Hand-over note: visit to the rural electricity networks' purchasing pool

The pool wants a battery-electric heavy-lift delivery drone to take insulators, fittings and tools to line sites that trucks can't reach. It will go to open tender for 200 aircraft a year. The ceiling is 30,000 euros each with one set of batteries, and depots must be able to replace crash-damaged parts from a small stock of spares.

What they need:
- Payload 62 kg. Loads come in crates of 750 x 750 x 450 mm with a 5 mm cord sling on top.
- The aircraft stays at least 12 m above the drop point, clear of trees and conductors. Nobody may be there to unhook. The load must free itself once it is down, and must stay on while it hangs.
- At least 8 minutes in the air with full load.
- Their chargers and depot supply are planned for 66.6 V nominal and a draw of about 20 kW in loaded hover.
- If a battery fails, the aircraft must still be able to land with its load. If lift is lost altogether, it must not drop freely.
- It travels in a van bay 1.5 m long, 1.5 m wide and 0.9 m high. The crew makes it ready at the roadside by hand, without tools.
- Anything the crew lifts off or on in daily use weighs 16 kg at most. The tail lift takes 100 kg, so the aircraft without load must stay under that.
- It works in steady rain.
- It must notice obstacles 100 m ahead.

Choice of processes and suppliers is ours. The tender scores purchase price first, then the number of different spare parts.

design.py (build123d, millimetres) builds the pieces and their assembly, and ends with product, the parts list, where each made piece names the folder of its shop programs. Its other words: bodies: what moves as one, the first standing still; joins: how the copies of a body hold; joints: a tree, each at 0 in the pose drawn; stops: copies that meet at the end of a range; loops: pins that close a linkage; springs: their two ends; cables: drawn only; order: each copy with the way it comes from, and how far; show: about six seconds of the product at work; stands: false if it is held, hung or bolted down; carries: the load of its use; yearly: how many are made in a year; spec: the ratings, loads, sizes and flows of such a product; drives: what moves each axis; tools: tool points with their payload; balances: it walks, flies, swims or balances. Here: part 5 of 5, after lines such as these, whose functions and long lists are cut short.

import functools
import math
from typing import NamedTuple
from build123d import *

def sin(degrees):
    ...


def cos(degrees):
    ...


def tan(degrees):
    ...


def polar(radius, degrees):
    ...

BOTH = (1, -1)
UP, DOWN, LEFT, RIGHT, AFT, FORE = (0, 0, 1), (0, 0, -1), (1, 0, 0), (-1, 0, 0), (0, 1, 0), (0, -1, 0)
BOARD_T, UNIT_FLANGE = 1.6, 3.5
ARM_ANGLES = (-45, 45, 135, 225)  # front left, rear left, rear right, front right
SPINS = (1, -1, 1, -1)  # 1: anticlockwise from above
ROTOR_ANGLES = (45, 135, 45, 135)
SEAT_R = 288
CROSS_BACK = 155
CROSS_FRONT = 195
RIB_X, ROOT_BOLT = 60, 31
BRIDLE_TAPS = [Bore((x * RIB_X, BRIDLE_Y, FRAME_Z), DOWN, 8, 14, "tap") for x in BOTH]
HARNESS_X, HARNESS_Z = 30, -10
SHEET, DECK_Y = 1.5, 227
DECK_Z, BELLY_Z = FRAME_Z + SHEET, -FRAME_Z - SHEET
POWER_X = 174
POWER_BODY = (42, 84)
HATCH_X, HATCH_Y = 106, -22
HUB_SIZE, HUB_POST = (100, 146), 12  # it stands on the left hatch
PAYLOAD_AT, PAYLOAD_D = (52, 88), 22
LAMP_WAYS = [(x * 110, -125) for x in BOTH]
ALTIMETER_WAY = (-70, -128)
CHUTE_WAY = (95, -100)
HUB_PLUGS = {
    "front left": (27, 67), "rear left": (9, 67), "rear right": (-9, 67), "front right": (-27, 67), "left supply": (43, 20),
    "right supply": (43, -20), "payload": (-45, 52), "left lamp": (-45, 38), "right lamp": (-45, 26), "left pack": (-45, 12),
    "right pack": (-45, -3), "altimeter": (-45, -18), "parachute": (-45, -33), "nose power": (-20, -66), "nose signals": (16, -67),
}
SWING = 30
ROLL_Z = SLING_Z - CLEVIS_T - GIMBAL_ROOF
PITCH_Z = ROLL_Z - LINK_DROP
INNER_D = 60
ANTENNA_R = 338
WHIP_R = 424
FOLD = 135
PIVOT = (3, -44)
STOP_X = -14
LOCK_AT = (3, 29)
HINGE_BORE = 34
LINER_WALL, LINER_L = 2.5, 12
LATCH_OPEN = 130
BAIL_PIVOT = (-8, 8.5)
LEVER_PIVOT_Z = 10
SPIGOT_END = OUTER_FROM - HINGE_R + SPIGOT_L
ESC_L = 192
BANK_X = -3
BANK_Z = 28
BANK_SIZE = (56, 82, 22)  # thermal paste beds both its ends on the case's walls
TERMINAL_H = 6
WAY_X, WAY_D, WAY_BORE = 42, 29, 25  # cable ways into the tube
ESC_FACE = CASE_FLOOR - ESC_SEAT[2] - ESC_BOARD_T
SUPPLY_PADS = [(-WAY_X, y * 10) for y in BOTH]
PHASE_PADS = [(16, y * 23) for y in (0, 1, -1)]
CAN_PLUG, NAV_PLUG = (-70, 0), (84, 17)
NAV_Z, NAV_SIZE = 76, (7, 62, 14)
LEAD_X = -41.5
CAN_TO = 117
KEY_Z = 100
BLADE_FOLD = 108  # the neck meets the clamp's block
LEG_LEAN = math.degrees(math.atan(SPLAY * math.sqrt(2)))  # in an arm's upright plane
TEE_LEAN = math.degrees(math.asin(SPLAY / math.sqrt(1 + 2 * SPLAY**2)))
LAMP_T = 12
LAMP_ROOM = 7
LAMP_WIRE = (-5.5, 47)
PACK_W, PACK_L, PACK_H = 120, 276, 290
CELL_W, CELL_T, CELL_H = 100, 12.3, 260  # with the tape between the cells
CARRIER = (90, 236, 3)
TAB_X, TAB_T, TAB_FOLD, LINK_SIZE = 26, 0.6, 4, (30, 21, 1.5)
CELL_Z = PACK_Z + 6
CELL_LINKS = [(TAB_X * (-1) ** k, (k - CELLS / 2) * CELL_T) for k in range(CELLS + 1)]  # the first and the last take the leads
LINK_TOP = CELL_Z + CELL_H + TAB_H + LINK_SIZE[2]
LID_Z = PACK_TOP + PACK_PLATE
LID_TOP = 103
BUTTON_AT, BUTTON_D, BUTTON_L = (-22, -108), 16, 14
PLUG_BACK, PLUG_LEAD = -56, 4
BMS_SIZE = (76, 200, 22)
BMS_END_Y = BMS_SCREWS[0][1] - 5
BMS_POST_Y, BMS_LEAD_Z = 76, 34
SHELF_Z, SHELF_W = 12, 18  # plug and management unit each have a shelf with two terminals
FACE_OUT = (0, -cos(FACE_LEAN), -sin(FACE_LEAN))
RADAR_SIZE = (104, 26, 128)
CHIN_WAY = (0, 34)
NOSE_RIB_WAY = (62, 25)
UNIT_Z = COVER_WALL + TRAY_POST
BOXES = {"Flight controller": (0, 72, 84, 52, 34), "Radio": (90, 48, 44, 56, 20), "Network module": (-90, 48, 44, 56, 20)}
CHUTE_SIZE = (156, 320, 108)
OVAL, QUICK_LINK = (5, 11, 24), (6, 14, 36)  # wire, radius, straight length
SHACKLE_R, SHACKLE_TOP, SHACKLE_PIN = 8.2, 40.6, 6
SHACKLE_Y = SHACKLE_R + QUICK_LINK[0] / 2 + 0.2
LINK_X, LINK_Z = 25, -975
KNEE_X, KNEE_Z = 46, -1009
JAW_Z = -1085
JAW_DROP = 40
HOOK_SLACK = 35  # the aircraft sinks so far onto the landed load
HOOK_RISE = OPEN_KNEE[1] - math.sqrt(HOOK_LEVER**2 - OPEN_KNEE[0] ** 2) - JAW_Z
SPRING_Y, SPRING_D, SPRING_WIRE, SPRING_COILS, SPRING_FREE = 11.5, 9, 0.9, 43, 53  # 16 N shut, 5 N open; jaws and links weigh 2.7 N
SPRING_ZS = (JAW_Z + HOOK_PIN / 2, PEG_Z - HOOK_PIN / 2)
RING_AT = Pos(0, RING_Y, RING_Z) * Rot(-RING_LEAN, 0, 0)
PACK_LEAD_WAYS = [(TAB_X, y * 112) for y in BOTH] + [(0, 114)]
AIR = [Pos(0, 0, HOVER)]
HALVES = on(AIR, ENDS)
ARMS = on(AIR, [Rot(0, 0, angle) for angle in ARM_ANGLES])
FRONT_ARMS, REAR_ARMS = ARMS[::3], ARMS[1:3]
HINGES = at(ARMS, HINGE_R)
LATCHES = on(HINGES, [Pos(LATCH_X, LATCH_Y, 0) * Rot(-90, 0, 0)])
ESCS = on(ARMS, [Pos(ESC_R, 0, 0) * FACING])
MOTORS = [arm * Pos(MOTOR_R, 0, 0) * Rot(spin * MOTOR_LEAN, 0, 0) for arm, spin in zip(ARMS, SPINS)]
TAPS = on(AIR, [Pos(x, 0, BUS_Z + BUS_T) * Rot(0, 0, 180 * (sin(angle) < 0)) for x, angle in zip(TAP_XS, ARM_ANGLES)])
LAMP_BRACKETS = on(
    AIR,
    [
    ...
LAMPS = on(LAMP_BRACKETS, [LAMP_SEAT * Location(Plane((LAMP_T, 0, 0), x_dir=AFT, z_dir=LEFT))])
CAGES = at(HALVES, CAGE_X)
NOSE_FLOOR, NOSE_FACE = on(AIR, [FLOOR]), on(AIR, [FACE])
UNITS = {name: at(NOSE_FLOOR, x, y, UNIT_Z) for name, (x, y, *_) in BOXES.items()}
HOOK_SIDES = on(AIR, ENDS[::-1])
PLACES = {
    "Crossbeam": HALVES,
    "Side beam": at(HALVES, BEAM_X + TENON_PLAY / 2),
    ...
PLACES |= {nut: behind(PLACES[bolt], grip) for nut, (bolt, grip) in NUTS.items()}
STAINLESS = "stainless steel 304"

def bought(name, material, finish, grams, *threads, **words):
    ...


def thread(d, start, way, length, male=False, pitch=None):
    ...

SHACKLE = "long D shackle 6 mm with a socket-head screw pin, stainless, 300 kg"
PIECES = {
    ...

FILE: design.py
    "Shackle": bought(SHACKLE, STAINLESS, "dark grey paint", 29, thread(SHACKLE_PIN, (0, SHACKLE_Y, 0), FORE, QUICK_LINK[0])),
    "Shackle pin": bought(SHACKLE, STAINLESS, "dark grey paint", 7, thread(SHACKLE_PIN, (0, 0, -2 * SHACKLE_Y), UP, 8, True)),
    "Carton": bought("cargo carton 750 x 750 x 450", "card", "#b39b68 paint", 2400, prop=True),
    "Strapping": bought("webbing straps with a cord sling", "fabric", "#9a9a98 paint", 350, prop=True),
}


def copies(*names, part=0, of=1):
    """The names of these pieces' copies, or of one share of them."""
    return [f"{name}-{n + 1}" for name in names for n in range(part * len(PLACES[name]) // of, (part + 1) * len(PLACES[name]) // of)]


def place_of(copy):
    name, _, number = copy.rpartition("-")
    return PLACES[name][int(number) - 1]


def point(place, spot=(0, 0, 0)):
    return [round(v, 3) for v in (place * Pos(spot)).position]


def heading(place, way):
    return [round(v, 5) + 0 for v in (Location((0, 0, 0), place.orientation) * Pos(Vector(way).normalized())).position]


def put(names, way=UP, travel=60, **words):
    """Steps for copies that come from `way` in their own frame; parallel ones share a step."""
    steps = {}
    for name in names:
        steps.setdefault(tuple(heading(place_of(name), way)), []).append(name)
    return [{"put": together, "from": list(side), "travel": travel, **words} for side, together in steps.items()]


def group(name, steps, place, way, travel):
    """What is built aside, and the step that brings it in."""
    return [{"group": name, "steps": steps}, {"put": [f"@{name}"], "from": heading(place, way), "travel": travel}]


def joint(name, kind, parent, place, spot, axis, span=None, **words):
    return {
        "name": name, "type": kind, "on": parent, "moves": name, "at": point(place, spot), "axis": heading(place, axis),
        **({"range": list(span)} if span else {}), **words,
    }


def cable(d, finish, *runs):
    """Each run: a body, a frame, and points in it with their headings."""
    return {
        "d": d, "finish": finish,
        "through": [[body, point(place, spot), heading(place, way)] for body, place, *spots in runs for spot, way in spots],
    }


BODIES = {"frame": []}
BLADES_IN = {}
JOINS = []
JOINTS = []
STOPS = []
LOOPS = []
DRIVES = []
CABLES = []
PROPELLERS = []
PACKS = []
WORLD = AIR[0]
CORNERS = ("front left", "rear left", "rear right", "front right")
SIDES = ("right", "left")

# Frame
ORDER = [
    {"put": ["Crossbeam-1"]}, {
        "put": copies("Side beam"), "from": AFT, "travel": 80
    }, {"put": ["Crossbeam-2"], "from": AFT, "travel": 80}, *put(copies("Tenon screw"), UP, 20),
    *put(copies("Harness grommet", "Blind grommet"), UP, 15),
    *group(
        "deck",
        [
            {"put": ["Deck-1"]}, *put(copies("Clinch nut") + ["Small grommet-1"] + copies("Socket seal"), UP, 10),
            *put(copies("Power socket")), *put(copies("Socket screw")), *put(copies("Bus bar"), DOWN, 20),
            *(step for k in range(4) for step in put([f"Arm socket-{k + 1}"], AFT, 100)), *put(copies("Bus screw")),
        ],
        WORLD, UP, 60,
    ),
    *put(copies("Deck screw")),
]
JOINS += [[beam, end, "glue"] for beam in copies("Side beam") for end in copies("Crossbeam")]
JOINS += [
    [fastener, sheet, "press"]
    for name, sheet in (("Clinch nut", "Deck-1"), ("Hatch nut", "Belly-1"), ("Standoff", "Hatch-1"))
    for fastener in copies(name)
]
JOINS += [
    [grommet, wall, "snap"]
    for grommet, wall in zip(
        copies("Small grommet", "Harness grommet", "Blind grommet"),
        ["Deck-1"] + 3 * ["Belly-1"] + 4 * ["Crossbeam-1"] + 2 * ["Crossbeam-2"],
    )
]

# Arms
for k, corner in enumerate(CORNERS):
    own = lambda *names: copies(*names, part=k, of=4)
    one = lambda name: f"{name}-{k + 1}"
    front = lambda *names: copies(*names, part=k // 3, of=2) if k in (0, 3) else []
    arm, lever, bail, pin, rotor = (f"{corner} {link}" for link in ("fold", "latch lever", "latch bail", "lock pin", "rotor"))
    blades = copies("Blade CCW" if SPINS[k] > 0 else "Blade CW", part=k // 2, of=2)
    washers, bushes = own("Thrust washer"), own("Blade bush")
    (lower_ring, upper_ring), (lower_race, upper_race) = own("Bearing outer ring"), own("Bearing inner ring")
    BODIES[arm] = own(
        "Hinge tongue", "Hinge bush", "Outer tube", "Spigot pin screw", "Controller saddle", "Capacitor bank", "Controller spacer",
        "Controller clamp", "Controller gasket", "Controller case", "Thermal pad", "Controller board", "Board screw", "Controller screw",
        "Navigation lamp", "Motor mount", "Ear bolt", "Ear nut", "Key screw", "Motor base", "Motor screw", "Stator", "Bearing outer ring",
        "Bearing spacer", "Wave washer", "Bearing cover", "Bearing cover screw", "Latch keeper", "Keeper screw", "Tongue liner",
        "Board washer", "Navigation screw", "Lead sleeve",
    ) + front("Tip fin", "Fin screw")
    BODIES[rotor] = own(
        "Motor shaft", "Bearing inner ring", "Inner spacer", "Circlip", "Motor bell", "Rotor yoke", "Magnet ring", "Lower clamp",
        "Upper clamp", "Clamp screw", "Blade pin", "Blade nut", "Thrust washer", "Blade spring", "Balance screw",
    )
    BODIES |= {lever: [one("Latch lever")], bail: [one("Latch bail")], pin: [one("Lock pin")]}
    JOINS += [
        [one(a), one(b), "glue"]
        for a, b in (
            ("Inner tube", "Arm root"), ("Inner tube", "Hinge fork"), ("Outer tube", "Hinge tongue"),
            ("Fork liner", "Hinge fork"), ("Tongue liner", "Hinge tongue"), ("Lead sleeve", "Motor mount"), ("Stator", "Motor base"),
            ("Rotor yoke", "Motor bell"), ("Magnet ring", "Rotor yoke"), ("Capacitor bank", "Controller saddle"),
        )
    ]
    JOINS += [
        [one("Motor shaft"), one("Motor bell"), "press"], [one("Motor mount"), one("Outer tube"), "clamp"],
        [one("Circlip"), one("Motor shaft"), "snap"],
    ]
    JOINS += [[race, one("Motor shaft"), "press"] for race in (lower_race, upper_race)]
    JOINS += [[bush, one("Hinge tongue"), "press"] for bush in own("Hinge bush")]
    JOINS += [[bush, blade, "glue"] for bush, blade in zip(bushes, blades)]
    JOINS += [[whip, one("Inner tube"), "glue"] for whip in front("Whip antenna")]
    inboard = {f"{corner} blade {n + 1}": (180 * n + ARM_ANGLES[k] - ROTOR_ANGLES[k]) % 360 - 180 for n in range(2)}
    BLADES_IN |= inboard
    catch = [one("Latch bail"), one("Latch keeper")]
    # The shut lever rests on its base 1.5 past centre, and the bail pulls the stop faces together. From 70 degrees of the lever on, the
    # bail is clear of the keeper's lip and swings back
    # The lock pin carries the flight loads. Its balls keep it in until the button is pressed; it is loose only then
    JOINTS += [
        joint(
            arm, "hinge", "frame", HINGES[k], (*PIVOT, 0), DOWN, (0, FOLD), after={bail: LATCH_OPEN, pin: 100, **inboard}, holds_by=catch
        ),
        joint(lever, "hinge", "frame", LATCHES[k], (0, 0, LEVER_PIVOT_Z), AFT, (0, LATCH_OPEN), after={bail: LATCH_OPEN}, holds_by=catch),
        joint(bail, "hinge", lever, LATCHES[k], (BAIL_PIVOT[0], 0, BAIL_PIVOT[1]), FORE, (0, LATCH_OPEN), holds_by=catch),
        joint(pin, "slide", "frame", HINGES[k], (*LOCK_AT, 0), UP, (0, 100), loose=True),
        joint(rotor, "hinge", arm, MOTORS[k], (0, 0, CAN_TO), (0, 0, SPINS[k])),
    ]
    STOPS += [{"joint": arm, "at": angle, "between": [one("Hinge tongue"), one("Hinge fork")]} for angle in (0, FOLD)]
    STOPS.append({"joint": lever, "at": 0, "between": [one("Latch lever"), one("Latch base")]})
    for n, blade in enumerate(blades):
        BODIES[f"{corner} blade {n + 1}"] = [blade, bushes[n]]
        JOINTS.append(
            joint(
                f"{corner} blade {n + 1}", "hinge", rotor, place_of(blade), (0, 0, 0), UP, (-BLADE_FOLD, BLADE_FOLD),
                holds_by=[washers[2 * n + 1], blade],
            )
        )
    DRIVES.append({"joint": rotor, "by": [one("Stator"), one("Magnet ring")], "rated": 26, "peak": 50, "speed": 14400, "brake": False})
    bell = [
        {"put": own("Motor bell")}, *put(own("Motor shaft"), DOWN, 20), *put(own("Rotor yoke"), DOWN, 10),
        *put(own("Magnet ring"), DOWN, 45),
    ]
    motor = [
        {"put": own("Motor base")}, {"put": [upper_ring, upper_race], "from": heading(MOTORS[k], DOWN), "travel": 60},
        *put(own("Bearing spacer", "Inner spacer"), DOWN, 50), *put(own("Wave washer"), DOWN, 20),
        {"put": [lower_ring, lower_race], "from": heading(MOTORS[k], DOWN), "travel": 20}, *put(own("Stator"), UP, 45),
        *group(f"{corner} bell", bell, MOTORS[k], UP, 70), *put(own("Circlip"), DOWN, 10), *put(own("Bearing cover"), DOWN, 10),
        *put(own("Bearing cover screw")),
    ]
    controller = [
        {"put": own("Controller case")}, *put(own("Thermal pad"), DOWN, 50), *put(own("Board washer"), UP, 50),
        *put(own("Controller board"), UP, 50), *put(own("Board screw")), *put(own("Navigation lamp"), LEFT, 10),
        *put(own("Navigation screw")),
    ]
    # The motor goes onto its mount from above, and its leads down the sleeve; the tube's open end gives a hand to them
    outer = [
        {"put": own("Hinge tongue")}, *put(own("Hinge bush"), UP, 20), *put(own("Outer tube"), LEFT, 60), *put(own("Spigot pin screw")),
        *put(own("Tongue liner"), UP, 15),
        *put(own("Motor mount"), LEFT, 95), *put(own("Key screw", "Ear bolt", "Ear nut"), UP, 35), *put(own("Lead sleeve"), UP, 20),
        *group(f"{corner} motor", motor, MOTORS[k], UP, 25), *put(own("Motor screw"), UP, 120),
        *put(front("Tip fin"), AFT, 20), *put(front("Fin screw")), *put(own("Controller saddle"), UP, 30),
        *put(own("Capacitor bank", "Controller spacer"), UP, 35), *put(own("Controller gasket"), UP, 10),
        *group(f"{corner} controller", controller, ESCS[k], UP, 20), *put(own("Controller clamp"), DOWN, 30), *put(own("Controller screw")),
    ]
    inner = [
        {"put": own("Arm root")}, *put(own("Inner tube"), LEFT, 70), *put(own("Hinge fork"), LEFT, 70), *put(own("Root pin screw")),
        *put(own("Fork liner"), UP, 55), *put(front("Whip antenna"), DOWN, 20),
        *put(front("Positioning antenna") or [f"Blanking screw-{k}"], UP, 20),
    ]
    ORDER += [
        *group(f"{corner} inner arm", inner, ARMS[k], LEFT, 20),
        *(
            {"put": [screw], "path": [list(Vector(heading(ARMS[k], LEFT)) * 25), [0, 0, 80 * side]]}
            for screw, side in zip(own("Root screw"), BOTH * 2)
        ),
        *group(f"{corner} outer arm", outer, ARMS[k], LEFT, 45), *put(own("Hinge pin"), UP, 110), *put(own("Hinge nut"), UP, 20),
        *put([one("Lock pin")], UP, 100), *put(own("Latch base", "Latch lever", "Latch bail", "Latch keeper"), UP, 20),
        *put(own("Latch screw", "Keeper screw")), *put(own("Arm plug"), AFT, 12),
    ]
    JOINS.append([one("Arm plug"), one("Arm socket"), "snap"])
    propeller = [{"put": own("Lower clamp")}, *put(washers[::2], UP, 30)]
    for n, blade in enumerate(blades):
        propeller += group(f"{corner} blade {n + 1}", [{"put": [blade]}, *put([bushes[n]], UP, 20)], MOTORS[k], UP, 30)
    propeller += [
        *put(washers[1::2], UP, 10), *put(own("Blade spring"), UP, 10), *put(own("Upper clamp"), UP, 10), *put(own("Blade pin"), UP, 50),
        *put(own("Blade nut"), UP, 10), *put(own("Balance screw"), UP, 15),
    ]
    PROPELLERS += [*group(f"{corner} propeller", propeller, MOTORS[k], UP, 20), *put(own("Clamp screw"))]

# Belly, sling beam and parachute
ORDER += [
    *group(
        "belly",
        [
            {"put": ["Belly-1"]}, *put(copies("Hatch nut") + copies("Small grommet")[1:], UP, 20),
            *put(copies("Payload socket"), DOWN, 20), *put(copies("Payload nut"), UP, 20), *put(copies("Sling beam"), DOWN, 20),
            *put(copies("Beam sleeve"), DOWN, 35), *put(copies("Clevis"), DOWN, 20), *put(copies("Clevis bolt")),
            *put(copies("Clevis nut")),
            *group(
                "altimeter", [{"put": ["Sensor ring-1"]}, *put(copies("Altimeter"), UP, 20), *put(copies("Altimeter screw"))], WORLD, DOWN,
                20,
            ),
            *put(copies("Ring bolt")), *put(copies("Ring nut"), UP, 12), *put(copies("Cross link"), DOWN, 40), *put(["Gimbal pin-1"]),
            *put(["Gimbal nut-1"], UP, 12), *put(copies("Line eye"), DOWN, 40), *put(["Gimbal pin-2"]), *put(["Gimbal nut-2"], UP, 12),
        ],
        WORLD, DOWN, 40,
    ),
    *put(copies("Belly screw", "Sling screw")),
    *put(copies("Parachute"), UP, 20), *put(copies("Parachute screw", "Bridle eye")), *put(copies("Top cover"), UP, 120),
    *put(copies("Cover screw")),
]

# Landing gear
gear = []
for k, side in enumerate(SIDES):
    own = lambda *names: copies(*names, part=k, of=2)
    one = lambda name: f"{name}-{k + 1}"
    lamp = [
        {"put": own("Lamp bracket")}, *put(own("Lamp body"), UP, 20), *put(own("Lamp grommet"), UP, 15), *put(own("Lamp screw")),
        *put(own("Lamp board"), UP, 20), *put(own("Reflector"), UP, 20), *put(own("Lamp board screw")), *put(own("Lamp lens"), UP, 20),
        *put(own("Lens screw")),
    ]
    leg = [
        {"put": own("Leg frame")}, *put(own("Tee clamp"), (sin(TEE_LEAN), 0, cos(TEE_LEAN)), 420),
        *group(f"{side} lamp", lamp, LAMP_BRACKETS[k], UP, 230), *put(own("Bracket bolt")), *put(own("Bracket nut"), UP, 10),
        *put(own("Leg socket"), (-sin(LEG_LEAN), 0, cos(LEG_LEAN)), 70), *put(own("Leg bolt")), *put(own("Leg nut"), UP, 15),
        *put(own("Foot"), FORE, 50), *put(own("Foot bolt")), *put(own("Foot nut"), UP, 10),
    ]
    gear += group(f"{side} leg", leg, HALVES[k], LEFT, 80) + ([] if k else put(copies("Cross tube"), RIGHT, 80))
    JOINS += [
        [one("Lamp grommet"), one("Lamp body"), "snap"], [one("Lamp bracket"), one("Leg frame"), "clamp"],
        *([foot, one("Leg frame"), "clamp"] for foot in own("Foot")),
    ]
ORDER += [
    *group("landing gear", [*gear, *put(copies("Tee bolt")), *put(copies("Tee nut"), UP, 15)], WORLD, DOWN, 60),
    *put(copies("Leg screw"), UP, 25),
]

# Nose
ORDER += [
    *group(
        "avionics",
        [
            {"put": ["Nose frame-1"]}, *put(copies("Tray nut"), UP, 10), *put(copies("Tray standoff"), DOWN, 15),
            *put(copies("Radar"), FORE, 20), *put(copies("Radar screw"), UP, 15), *put(copies("Nose rib"), UP, 20),
            *put(copies("Rib screw"), UP, 20), *put(copies(*BOXES), UP, 20), *put(copies("Unit screw"), UP, 10),
        ],
        WORLD, FORE, 30,
    ),
    *put(copies("Nose screw"), UP, 35),
    *group("nose", [{"put": ["Nose cover-1"]}, *put(["Nose vent-1"], DOWN, 10), *put(["Nose vent-2"], UP, 10)], WORLD, FACE_OUT, 180),
    *put(copies("Skin screw")), *put(copies("Vision module"), DOWN, 20), *put(copies("Chin screw")),
]
JOINS += [[vent, "Nose cover-1", "glue"] for vent in copies("Nose vent")] + [
    [nut, "Nose frame-1", "press"] for nut in copies("Tray nut", "Tray standoff")
]

# The hatches are shut when all leads are plugged in
hub = [{"put": ["Hatch-1"]}, *put(copies("Standoff"), DOWN, 20), *put(copies("Hub board")), *put(copies("Hub screw"))]
ORDER += [{"group": "hub", "steps": hub}, {"put": ["@hub"], "path": [[0, 0, -27], [20, 0, 0], [0, 0, -40]]}]  # beside the sensor ring
ORDER += [*put(["Hatch-2"], DOWN, 20), *put(copies("Hatch screw"), UP, 15)]

# Cages and packs
for k, side in enumerate(SIDES):
    own = lambda *names: copies(*names, part=k, of=2)
    one = lambda name: f"{name}-{k + 1}"
    pack, pin, cells, links = f"{side} pack", f"{side} pack pin", own("Cell"), own("Cell link")
    cage = [
        {"put": own("Cage outer side")}, *put(own("Cage floor"), RIGHT, 20), *put(own("Cage end"), AFT, 30),
        *put(own("Cage inner side"), RIGHT, 20), *put(own("Cage rivet"), UP, 10), *put(own("Cage bracket"), AFT, 20),
        *put(own("Bracket rivet"), UP, 10), *put(own("Pack mat"), UP, 300), *put(own("Side rail", "End rail"), AFT, 320),
    ]
    stack = [
        {"put": cells[:1]}, *({"put": [cell], "from": heading(CAGES[k], AFT), "travel": 20} for cell in cells[1:]),
        *put(own("Tab carrier"), UP, 10), *put(links, UP, 10), *put(own("Tab cover"), UP, 10), *put(own("Top pad"), UP, 10),
        *put(own("Swell pad"), UP, 10), *put(own("End pad", "Side pad"), UP, 10),
    ]
    top = [
        {"put": own("Pack top")}, *put(own("Pack nut", "Lead grommet"), UP, 10), *put(own("Pack plug"), UP, 30), *put(own("Plug screw")),
        *put(own("Management unit"), UP, 10), *put(own("Management screw")), *put(own("Pack link"), UP, 20),
        *put(own("Terminal screw")),
    ]
    battery = [
        {"put": own("Pack case")}, *put(own("Floor pad"), UP, PACK_H + 10), *group(f"{side} cells", stack, WORLD, UP, PACK_H + 10),
        *group(f"{side} pack top", top, WORLD, UP, 30),
        *group(
            f"{side} lid",
            [
                {"put": own("Pack lid")}, *put(own("Pack handle"), UP, 10), *put(own("Handle plate"), DOWN, 55),
                *put(own("Handle screw"), UP, 25), *put(own("Power button", "Relief valve"), UP, 20), *put(own("Button nut"), UP, 55),
            ],
            WORLD, UP, 40,
        ),
        *put(own("Lid screw")), *put(own("Lid nut"), UP, PACK_H),
    ]
    ORDER += [*group(f"{side} cage", cage, HALVES[k], LEFT, 30), *put(own("Cage screw"), UP, 15)]
    PACKS += [*group(pack, battery, WORLD, UP, 350), *put([f"Lock pin-{5 + k}"], UP, 100)]
    BODIES[pack] = own(
        "Pack case", "Lead grommet", "Lid nut", "Floor pad", "End pad", "Side pad", "Cell", "Cell link", "Pack top", "Pack plug",
        "Plug screw", "Management unit", "Management screw", "Pack lid", "Lid screw", "Pack nut", "Pack handle", "Handle plate",
        "Handle screw", "Swell pad", "Top pad", "Tab carrier", "Tab cover", "Pack link", "Terminal screw", "Power button", "Button nut",
        "Relief valve",
    )
    BODIES[pin] = [f"Lock pin-{5 + k}"]
    # The tabs are welded cold, by ultrasound, and the cells taped face to face; the stack is changed as one
    JOINS += [
        [link, cell, "weld"] for n, link in enumerate(links) for cell in cells[max(n - 1, 0):n + 1]
    ] + [[a, b, "glue"] for a, b in zip(cells, cells[1:])]
    taped = [
        *zip(own("Swell pad", "Side pad", "Tab carrier"), (cells[-1], cells[0], *cells[8:11])), *zip(own("End pad"), own("Swell pad")),
        (one("Tab cover"), links[9]), (one("Top pad"), one("Tab cover")), (one("Floor pad"), one("Pack case")),
    ]
    walls = [*2 * [one("Cage outer side")], *2 * [one("Cage inner side")], *own("Cage end"), one("Cage floor")]
    JOINS += [[*pair, "glue"] for pair in (*taped, *zip(own("Side rail", "End rail", "Pack mat"), walls))]
    JOINS.append([one("Relief valve"), one("Pack lid"), "snap"])
    JOINS += [
        [grommet, one("Pack top"), "snap"] for grommet in own("Lead grommet")
    ] + [[nut, one("Pack top"), "press"] for nut in own("Pack nut")]
    # A pack is lifted out by hand, and sinks back onto its mat and socket by its own weight
    JOINTS += [
        joint(pack, "slide", "frame", CAGES[k], (0, 0, 0), UP, (0, 340), comes_out=True, after={pin: 100}, holds_by="hand"),
        joint(pin, "slide", "frame", place_of(BODIES[pin][0]), (0, 0, 0), UP, (0, 100), loose=True),
    ]
    STOPS.append({"joint": pack, "at": 0, "between": [one("Pack case"), one("Pack mat")]})

# Line, hook and load
BODIES |= {
    "sling roll": ["Cross link-1", "Gimbal pin-2", "Gimbal nut-2"],
    "sling pitch": copies(
        "Line eye", "Line", "Oval link", "Quick link", "Shackle", "Shackle pin", "Hook head", "Head pin", "Head nut", "Peg screw",
        "Hook spring",
    ),
    "load": copies("Carton", "Strapping"),
}
JOINTS += [
    joint("sling roll", "hinge", "frame", WORLD, (0, 0, ROLL_Z), AFT, (-SWING, SWING), holds_by="load"),
    joint("sling pitch", "hinge", "sling roll", WORLD, (0, 0, PITCH_Z), LEFT, (-SWING, SWING), holds_by="load"),
    joint("load", "slide", "sling pitch", WORLD, (0, 0, JAW_Z), UP, (0, HOOK_SLACK), comes_out=True, holds_by="load"),
]
STOPS += [
    {"joint": name, "at": end * SWING, "between": pair}
    for name, pair in (("sling roll", ["Cross link-1", "Clevis-1"]), ("sling pitch", ["Line eye-1", "Cross link-1"]))
    for end in BOTH
]
# The load and the spring both keep the jaw pin plumb under the head, so it moves as on a slide
BODIES["hook"] = copies("Jaw pin", "Jaw nut")
JOINTS.append(joint("hook", "slide", "sling pitch", WORLD, (0, 0, JAW_Z), UP, (0, HOOK_RISE), after={"load": HOOK_SLACK}, holds_by="load"))
for k, frame in enumerate(HOOK_SIDES):
    link, jaw = f"hook link {k + 1}", f"hook jaw {k + 1}"
    BODIES |= {link: [f"Hook link-{k + 1}"], jaw: copies("Hook jaw", "Knee pin", "Knee nut", part=k, of=2)}
    JOINTS.append(joint(link, "hinge", "sling pitch", frame, (-LINK_X, 0, LINK_Z), AFT))
    JOINTS.append(joint(jaw, "hinge", "hook", frame, (0, 0, JAW_Z), FORE))
    LOOPS.append({"between": [link, jaw], "at": point(frame, (-KNEE_X, 0, KNEE_Z)), "axis": AFT})
STOPS.append({"joint": "hook", "at": 0, "between": copies("Hook jaw")})
STOPS.append({"joint": "hook", "at": HOOK_RISE, "between": ["Hook link-1", "Hook head-1"]})
SPRINGS = [
    {
        "copy": "Hook spring-1", "from": ["hook", point(WORLD, (0, SPRING_Y, SPRING_ZS[0]))],
        "to": ["sling pitch", point(WORLD, (0, SPRING_Y, SPRING_ZS[1]))],
    }
]
JOINS += [
    ["Line-1", "Line eye-1", "linked"], ["Line-1", "Oval link-1", "linked"], ["Quick link-1", "Oval link-1", "linked"],
    ["Quick link-1", "Shackle-1", "linked"], ["Strapping-1", "Carton-1", "tie"],
]
hook = [
    {"put": ["Hook jaw-1"]}, *put(["Hook jaw-2"], DOWN, 20), *put(copies("Jaw pin"), DOWN, 30), *put(copies("Jaw nut"), UP, 15),
    *put(copies("Hook head"), AFT, 20), *put(copies("Hook link"), UP, 10), *put(copies("Head pin", "Knee pin", "Peg screw")),
    *put(copies("Head nut", "Knee nut"), UP, 15), *put(copies("Hook spring"), LEFT, 20), *put(copies("Shackle"), UP, 25),
    *put(copies("Shackle pin"), UP, 30),
]
ORDER += [
    *PROPELLERS, {"put": ["Line-1"], "in_place": "tied"}, {"put": ["Oval link-1"], "in_place": "threaded"},
    *group("hook", hook, WORLD, DOWN, 50), {"put": ["Quick link-1"], "in_place": "opened"}, *PACKS,
    *put(["Carton-1"], DOWN, 50), {"put": ["Strapping-1"], "in_place": "tied"},
]

# Electrics
# Main rail: two 18S 34 Ah packs in parallel, 66.6 V (75.6 V full); 300 A in loaded hover, 850 A for seconds. Each: cells -> 2 x 35 mm2 ->
#     management unit (pre-charge, switch and fuse; a tap to each of the 19 links) -> copper links -> 500 A plug -> 25 x 3 copper bus bars.
#   The button on each lid wakes its unit, which closes the switch only when it sees the socket through the plug's CAN lead.
#   Each motor: bus bars -> 300 A socket with 250 A fuse, and plug -> 2 x 25 mm2 -> its controller board and capacitor bank (75 A in hover,
#     230 A peak; 61 A of ripple in hover, 80 A in a climb) -> 3 x 16 mm2 (125 A in hover, 250 A peak) -> stator.
#   It commutates by the phases' back EMF: no encoder and no brake. A rotor lifts 365 N at 1,730 rpm and 25 N m, and 700 N at 2,400 rpm and
#     47 N m.
#   Each navigation lamp: 12 V 0.2 A from its controller board.
# Hub board: fed from both power sockets, each through its 5 A fuse; each of its three 40 W converters has a fuse of its own.
#   Flight 12 V, 1.3 A: flight controller, radio and parachute. The sensor converter stands by for it through a diode.
#   Sensor 12 V, 1.9 A: radar, vision module and network module, and the altimeter on a fuse of its own.
#   24 V, 1.5 A: the payload socket (0.4 A, fused) and both lamp boards (0.55 A each, fused), which a transistor on the hub board switches.
# Signals: the flight controller has one CAN bus for the four speed controllers alone, with an isolated throttle pulse to each as a second
#     path; one for packs, altimeter and parachute; and one for the payload socket.
#   It caps downward acceleration at 2 m/s2, so that the hook stays shut, and lands a loaded aircraft at 40% charge.
# Antennas: positioning antennas to the flight controller, whips to the radio, by coaxial cable inside the front arms.
# There is no stop button on an aircraft: the radio link disarms the controllers, and the packs' buttons cut the main rail.
# The heavy leads end in lugs on screw terminals; lugs and their screws are not drawn
# Silicone seals the controllers' cable ways, the lamps' lenses and the packs' seams; the centre bay drains, and its board is varnished,
RED = "red rubber"
WIRE = "black rubber"
CELL_LEAD_D, SUPPLY_D, PHASE_D, SIGNAL_D, STRAP_D = 12, 10.5, 8.5, 4, 2  # over the insulation; the straps are flat, 12 wide
HUB_Z = BELLY_Z - SHEET + HUB_POST + BOARD_T
LOOM_Z, LOOM_YS, LOOM_TURN = -9, (105, -135), 40
COIL_FROM, COIL_TO, COIL_R, COIL_PITCH, COIL_RAMP = 296, 608, 20.5, 104, 80
IN_ARM = {"plus": (3, 5.5), "minus": (3, -5.5), "signal": (-7, 0), "cord": (0, 0)}


def laid(radius, *corners):
    """Points and headings of a lead that goes from corner to corner, and round each on this radius."""
    corners = [Vector(corner) for corner in corners]
    ways = [(b - a).normalized() for a, b in zip(corners, corners[1:])]
    points = [(corners[0], ways[0])]
    for corner, before, after in zip(corners[1:], ways, ways[1:]):
        back = radius * tan(before.get_angle(after) / 2)
        points += [(corner - before * back, before), (corner + after * back, after)]
    return [(tuple(spot), tuple(way)) for spot, way in (*points, (corners[-1], ways[-1]))]


def from_hub(plug, *corners, radius=14):
    """Each lead first runs to the far end of the bay and back: that loop lets the hatch down with the board on it."""
    x, y = HATCH_X + HUB_PLUGS[plug][0], HATCH_Y + HUB_PLUGS[plug][1]
    far = LOOM_YS[corners[0][1] > 0]
    loop = [(x, y, HUB_Z), (x, y, LOOM_Z), (x, far, LOOM_Z), (x - LOOM_TURN, far, LOOM_Z), (x - LOOM_TURN, math.copysign(20, -far), LOOM_Z)]
    return "frame", WORLD, *laid(radius, *loop, *corners)


def in_arm(k, x, lead):
    return tuple((Rot(0, 0, ARM_ANGLES[k]) * Pos(x, *IN_ARM[lead])).position)


def coil(y, z):
    """Three loose turns in the inner tube give 130 mm of slack; the fold takes 105."""

    def spot(x):
        ramp = min(1, (x - COIL_FROM) / COIL_RAMP, (COIL_TO - x) / COIL_RAMP)
        radius = math.hypot(y, z) + (COIL_R - math.hypot(y, z)) * sin(90 * ramp)
        return Vector(x, *polar(radius, math.degrees(math.atan2(z, y)) + 360 * (x - COIL_FROM) / COIL_PITCH))

    return [(tuple(spot(x)), tuple(spot(x + 1) - spot(x - 1))) for x in range(COIL_FROM + COIL_PITCH // 4, COIL_TO, COIL_PITCH // 4)]


def down_the_arm(k, lead):
    y, z = IN_ARM[lead]
    return (
        ("frame", ARMS[k], ((SEAT_R - 20, y, z), LEFT), *(coil(y, z) if y else ())),
        (f"{CORNERS[k]} fold", HINGES[k], ((STOP_X + LINER_L, y, z), LEFT), ((SPIGOT_END - 30, y, z), LEFT)),
    )


for k, corner in enumerate(CORNERS):
    arm, terminal = f"{corner} fold", ESC_FACE - TERMINAL_H
    from_plug = lambda x, lead: (
        ("frame", TAPS[k], ((x, 70, 12.5), AFT)), ("frame", ARMS[k], ((205, *IN_ARM[lead]), LEFT)), *down_the_arm(k, lead)
    )
    for (x, y), side, lead, colour in zip(SUPPLY_PADS, BOTH, ("plus", "minus"), (RED, WIRE)):
        rise = ((x - 34, side * 5.5, -13), LEFT), ((x, side * 5.5, 21), UP), ((x, y, terminal), UP)
        CABLES.append(cable(SUPPLY_D, colour, *from_plug(side * 7, lead), (arm, ESCS[k], *rise)))
        strap = ((BANK_X - BANK_SIZE[0] / 2, side * 22, BANK_Z + 10), RIGHT), ((x, y + side * 5, terminal), UP)
        CABLES.append(cable(STRAP_D, colour, (arm, ESCS[k], *strap)))
    # A shock cord is laced to the leads from the fork outward: it draws them back into the tube as the arm is unfolded
    CABLES.append(cable(3, "white rubber", *from_plug(0, "cord"), (arm, HINGES[k], ((SPIGOT_END, 0, HINGE_BORE / 2), LEFT))))
    mouth = in_arm(k, 125, "signal")[:2]
    rise = ((-WAY_X - 26, 0, 4), LEFT), ((-WAY_X - 9, 0, 21), UP), ((-WAY_X - 9, 0, 30), UP), ((*CAN_PLUG, ESC_FACE), UP)
    start = from_hub(corner, (*mouth, LOOM_Z), in_arm(k, 190, "signal"))
    CABLES.append(cable(SIGNAL_D, WIRE, start, *down_the_arm(k, "signal"), (arm, ESCS[k], *rise)))
    for pad, (u, v) in zip(PHASE_PADS, (polar(5, angle) for angle in (0, 120, 240))):
        down = ((*pad, terminal), LEFT), ((WAY_X + u, v, 20 + u), DOWN), ((WAY_X + u + 28, v, u - 8), LEFT)
        up = ((LEAD_X - u - 28, v, u - 8), LEFT), ((LEAD_X - u, v, 20 + u), UP), ((LEAD_X - u, v, KEY_Z + 1), UP)
        CABLES.append(cable(PHASE_D, WIRE, (arm, ESCS[k], *down), (arm, MOTORS[k], *up)))
    CABLES.append(cable(3, WIRE, (arm, ESCS[k], ((*NAV_PLUG, ESC_FACE - 2), LEFT), ((ESC_L / 2, NAV_PLUG[1], NAV_Z - 3), LEFT))))

for k, (side, x) in enumerate(zip(SIDES, (-1, 1))):
    front_arm, in_pack = FRONT_ARMS[1 - k], lambda d, colour, points: CABLES.append(cable(d, colour, (f"{side} pack", CAGES[k], *points)))
    for (u, v), colour in zip(PACK_LEAD_WAYS, (RED, WIRE)):
        top = LID_Z + BMS_LEAD_Z
        in_pack(CELL_LEAD_D, colour, [((u, v, LINK_TOP), UP), ((u, v, top - 36), UP), ((u, math.copysign(BMS_POST_Y, v), top), (0, -v, 0))])
    for n, (u, v) in enumerate(CELL_LINKS):  # the taps run between the two rows of links
        lane, layer = math.copysign(0.5 + n // 4, u), n // 2 % 2
        z, way, top = CELL_Z + CELL_H + CARRIER[2] + 0.55 + layer, PACK_LEAD_WAYS[2][1] - layer, LID_Z + SHELF_Z - layer
        start = [(math.copysign(TAB_X - LINK_SIZE[0] / 2, u), min(v, way - 9), z), (lane, min(v, way - 9), z)]
        in_pack(1, "white rubber", laid(3.5, *start, (lane, way, z), (lane, way, top), (lane, BMS_END_Y, top)))
    in_pack(SIGNAL_D, WIRE, laid(0, (SHELF_W - BMS_SIZE[0] / 2, 0, LID_Z + SHELF_Z + 5), (PLUG_BACK, 0, LID_Z + SHELF_Z + 5)))
    button_z = LID_Z + SHELF_Z
    in_pack(3, WIRE, laid(11, (*BUTTON_AT, LID_TOP - BUTTON_L), (*BUTTON_AT, button_z), (BUTTON_AT[0], -BMS_END_Y, button_z)))
    for plug, u in ((f"{side} pack", POWER_X - 6), (f"{side} supply", POWER_X + 6)):
        way = (x * (u - 45), -105, LOOM_Z), (x * u, -105, 20), (x * u, -POWER_BODY[1] / 2, 20)
        CABLES.append(cable(SIGNAL_D, WIRE, from_hub(plug, *way)))
    u, v = LAMP_WAYS[1 - k]
    CABLES.append(
        cable(
            SIGNAL_D, WIRE, from_hub(f"{side} lamp", (u, v + 45, LOOM_Z), (u, v, LOOM_Z), (u, v, BELLY_Z)),
            ("frame", WORLD, ((x * 145, -150, -70), (x, -1, -0.6)), ((x * 200, -235, -128), (x * 0.4, -0.8, -0.4))),
            ("frame", LAMPS[k], ((*LAMP_WIRE, -2 * LAMP_T), UP), ((*LAMP_WIRE, 3 - LAMP_ROOM), UP)),
        )
    )
    for unit, start, z, end, way in (
        ("Flight controller", x * 12, 5, (ANTENNA_R, 0, INNER_D / 2 + 1), UP), ("Radio", x * 8, -5, (WHIP_R, 0, -26), DOWN)
    ):
        through = [((x * (HARNESS_X + 5), y, HARNESS_Z + z), AFT) for y in (-CROSS_FRONT - 6, -CROSS_BACK + 2)]
        over_the_rib = [((RIB_X, -238 + 4 * x, -16), RIGHT)] if unit == "Radio" else []
        CABLES.append(
            cable(
                3, WIRE, ("frame", UNITS[unit][0], ((start, 0, BOXES[unit][4]), UP)),
                ("frame", WORLD, *over_the_rib, *through, ((x * 75, -118, 8), (x, 0, 0))),
                ("frame", front_arm, ((200, -8, 2 * z), LEFT), ((end[0] - 20, -3, 2 * z), LEFT), (end, way)),
            )
        )
    u = x * (HARNESS_X - 4)
    CABLES.append(
        cable(
            5, WIRE, from_hub(("nose power", "nose signals")[k], (u, -120, LOOM_Z), (u, -CROSS_FRONT - 6, HARNESS_Z), radius=17),
            ("frame", UNITS["Flight controller"][0], ((x * 28, 0, BOXES["Flight controller"][4]), DOWN)),
        )
    )
CABLES += [
    cable(SIGNAL_D, WIRE, from_hub("payload", (PAYLOAD_AT[0], 55, LOOM_Z), (*PAYLOAD_AT, LOOM_Z), (*PAYLOAD_AT, BELLY_Z + 12))),
    cable(
        SIGNAL_D, WIRE, from_hub("altimeter", (ALTIMETER_WAY[0], -80, LOOM_Z), (*ALTIMETER_WAY, LOOM_Z), (*ALTIMETER_WAY, BELLY_Z)),
        ("frame", WORLD, ((-52, -112, -76), (1, 1, -0.3))), ("frame", WORLD * RING_AT, ((-22, 0, 20), DOWN)),
    ),
    cable(
        SIGNAL_D, WIRE,
        from_hub(
            "parachute", (CHUTE_WAY[0], -65, LOOM_Z), (*CHUTE_WAY, LOOM_Z), (*CHUTE_WAY, DECK_Z + 30),
            (CHUTE_SIZE[0] / 2, CHUTE_WAY[1], DECK_Z + 30),
        ),
    ),
    cable(
        4, WIRE, ("frame", NOSE_FLOOR[0], ((0, 62, UNIT_Z + BOXES["Flight controller"][4]), UP)),
        ("frame", NOSE_FACE[0], ((0, RADAR_SIZE[1], 10), FORE)),
    ),
    cable(4, WIRE, ("frame", NOSE_FLOOR[0], ((0, 55, UNIT_Z + 18), FORE), ((*CHIN_WAY, UNIT_Z), DOWN), ((*CHIN_WAY, 0), DOWN))),
    *(cable(3, WIRE, ("frame", NOSE_FLOOR[0], ((x * 42, *NOSE_RIB_WAY), (x, 0, 0)), ((x * 68, *NOSE_RIB_WAY), (x, 0, 0)))) for x in BOTH),
    *(  # the parachute's bridle: four legs of 15 kN rope, each spliced to its eye
        cable(5, "white rubber", ("frame", half, *laid(17, (x, CHUTE_SIZE[1] / 2, DECK_Z + 80), (x, y, DECK_Z + 80), (x, y, DECK_Z + 36))))
        for half in HALVES
        for (x, y, _), *_ in BRIDLE_TAPS
    ),
]

SPIN = lambda turns: {f"{corner} rotor": 360 * turns for corner in CORNERS}
EACH_ARM = lambda link, value: {f"{corner} {link}": value for corner in CORNERS}
product = {
    "name": "Heavy-lift delivery drone",
    "yearly": 200,
    "pieces": PIECES,
    "bodies": BODIES,
    "joins": JOINS,
    "joints": JOINTS,
    "stops": STOPS,
    "loops": LOOPS,
    "springs": SPRINGS,
    "drives": DRIVES,
    "tools": [{"on": "Hook head-1", "at": point(WORLD, (0, 0, JAW_Z - JAW_DROP)), "payload_kg": 62}],
    "balances": True,
    "stands": False,
    "cables": CABLES,
    "order": ORDER,
    "show": [
        {"move": {**SPIN(2), "sling pitch": -14, "sling roll": 8}, "seconds": 1.2, "steady": True},  # carries the load
        {"move": {**SPIN(4), "sling pitch": 0, "sling roll": 0}, "seconds": 1.2, "steady": True},
        {"move": {**SPIN(5), "load": HOOK_SLACK}, "seconds": 0.5, "steady": True},  # sets it down: the sling goes slack
        {"move": {**SPIN(6), "hook": HOOK_RISE}, "seconds": 0.5, "steady": True},  # the spring opens the hook
        {"move": {**SPIN(7), "load": 0}, "seconds": 0.5, "steady": True},  # climbs away
        {"move": {**BLADES_IN, **EACH_ARM("latch lever", 85), **EACH_ARM("latch bail", 68)}, "seconds": 0.7},  # folds for the road
        {"move": {**EACH_ARM("latch bail", LATCH_OPEN), **EACH_ARM("lock pin", 100)}, "seconds": 0.4},
        {"move": EACH_ARM("fold", FOLD), "seconds": 1.6},
    ],
    "carries": [{"on": copies("Hook jaw"), "newtons": 608}],
    "spec": {"grams": 80000, "volts": 66.6, "watts": 20000},
}
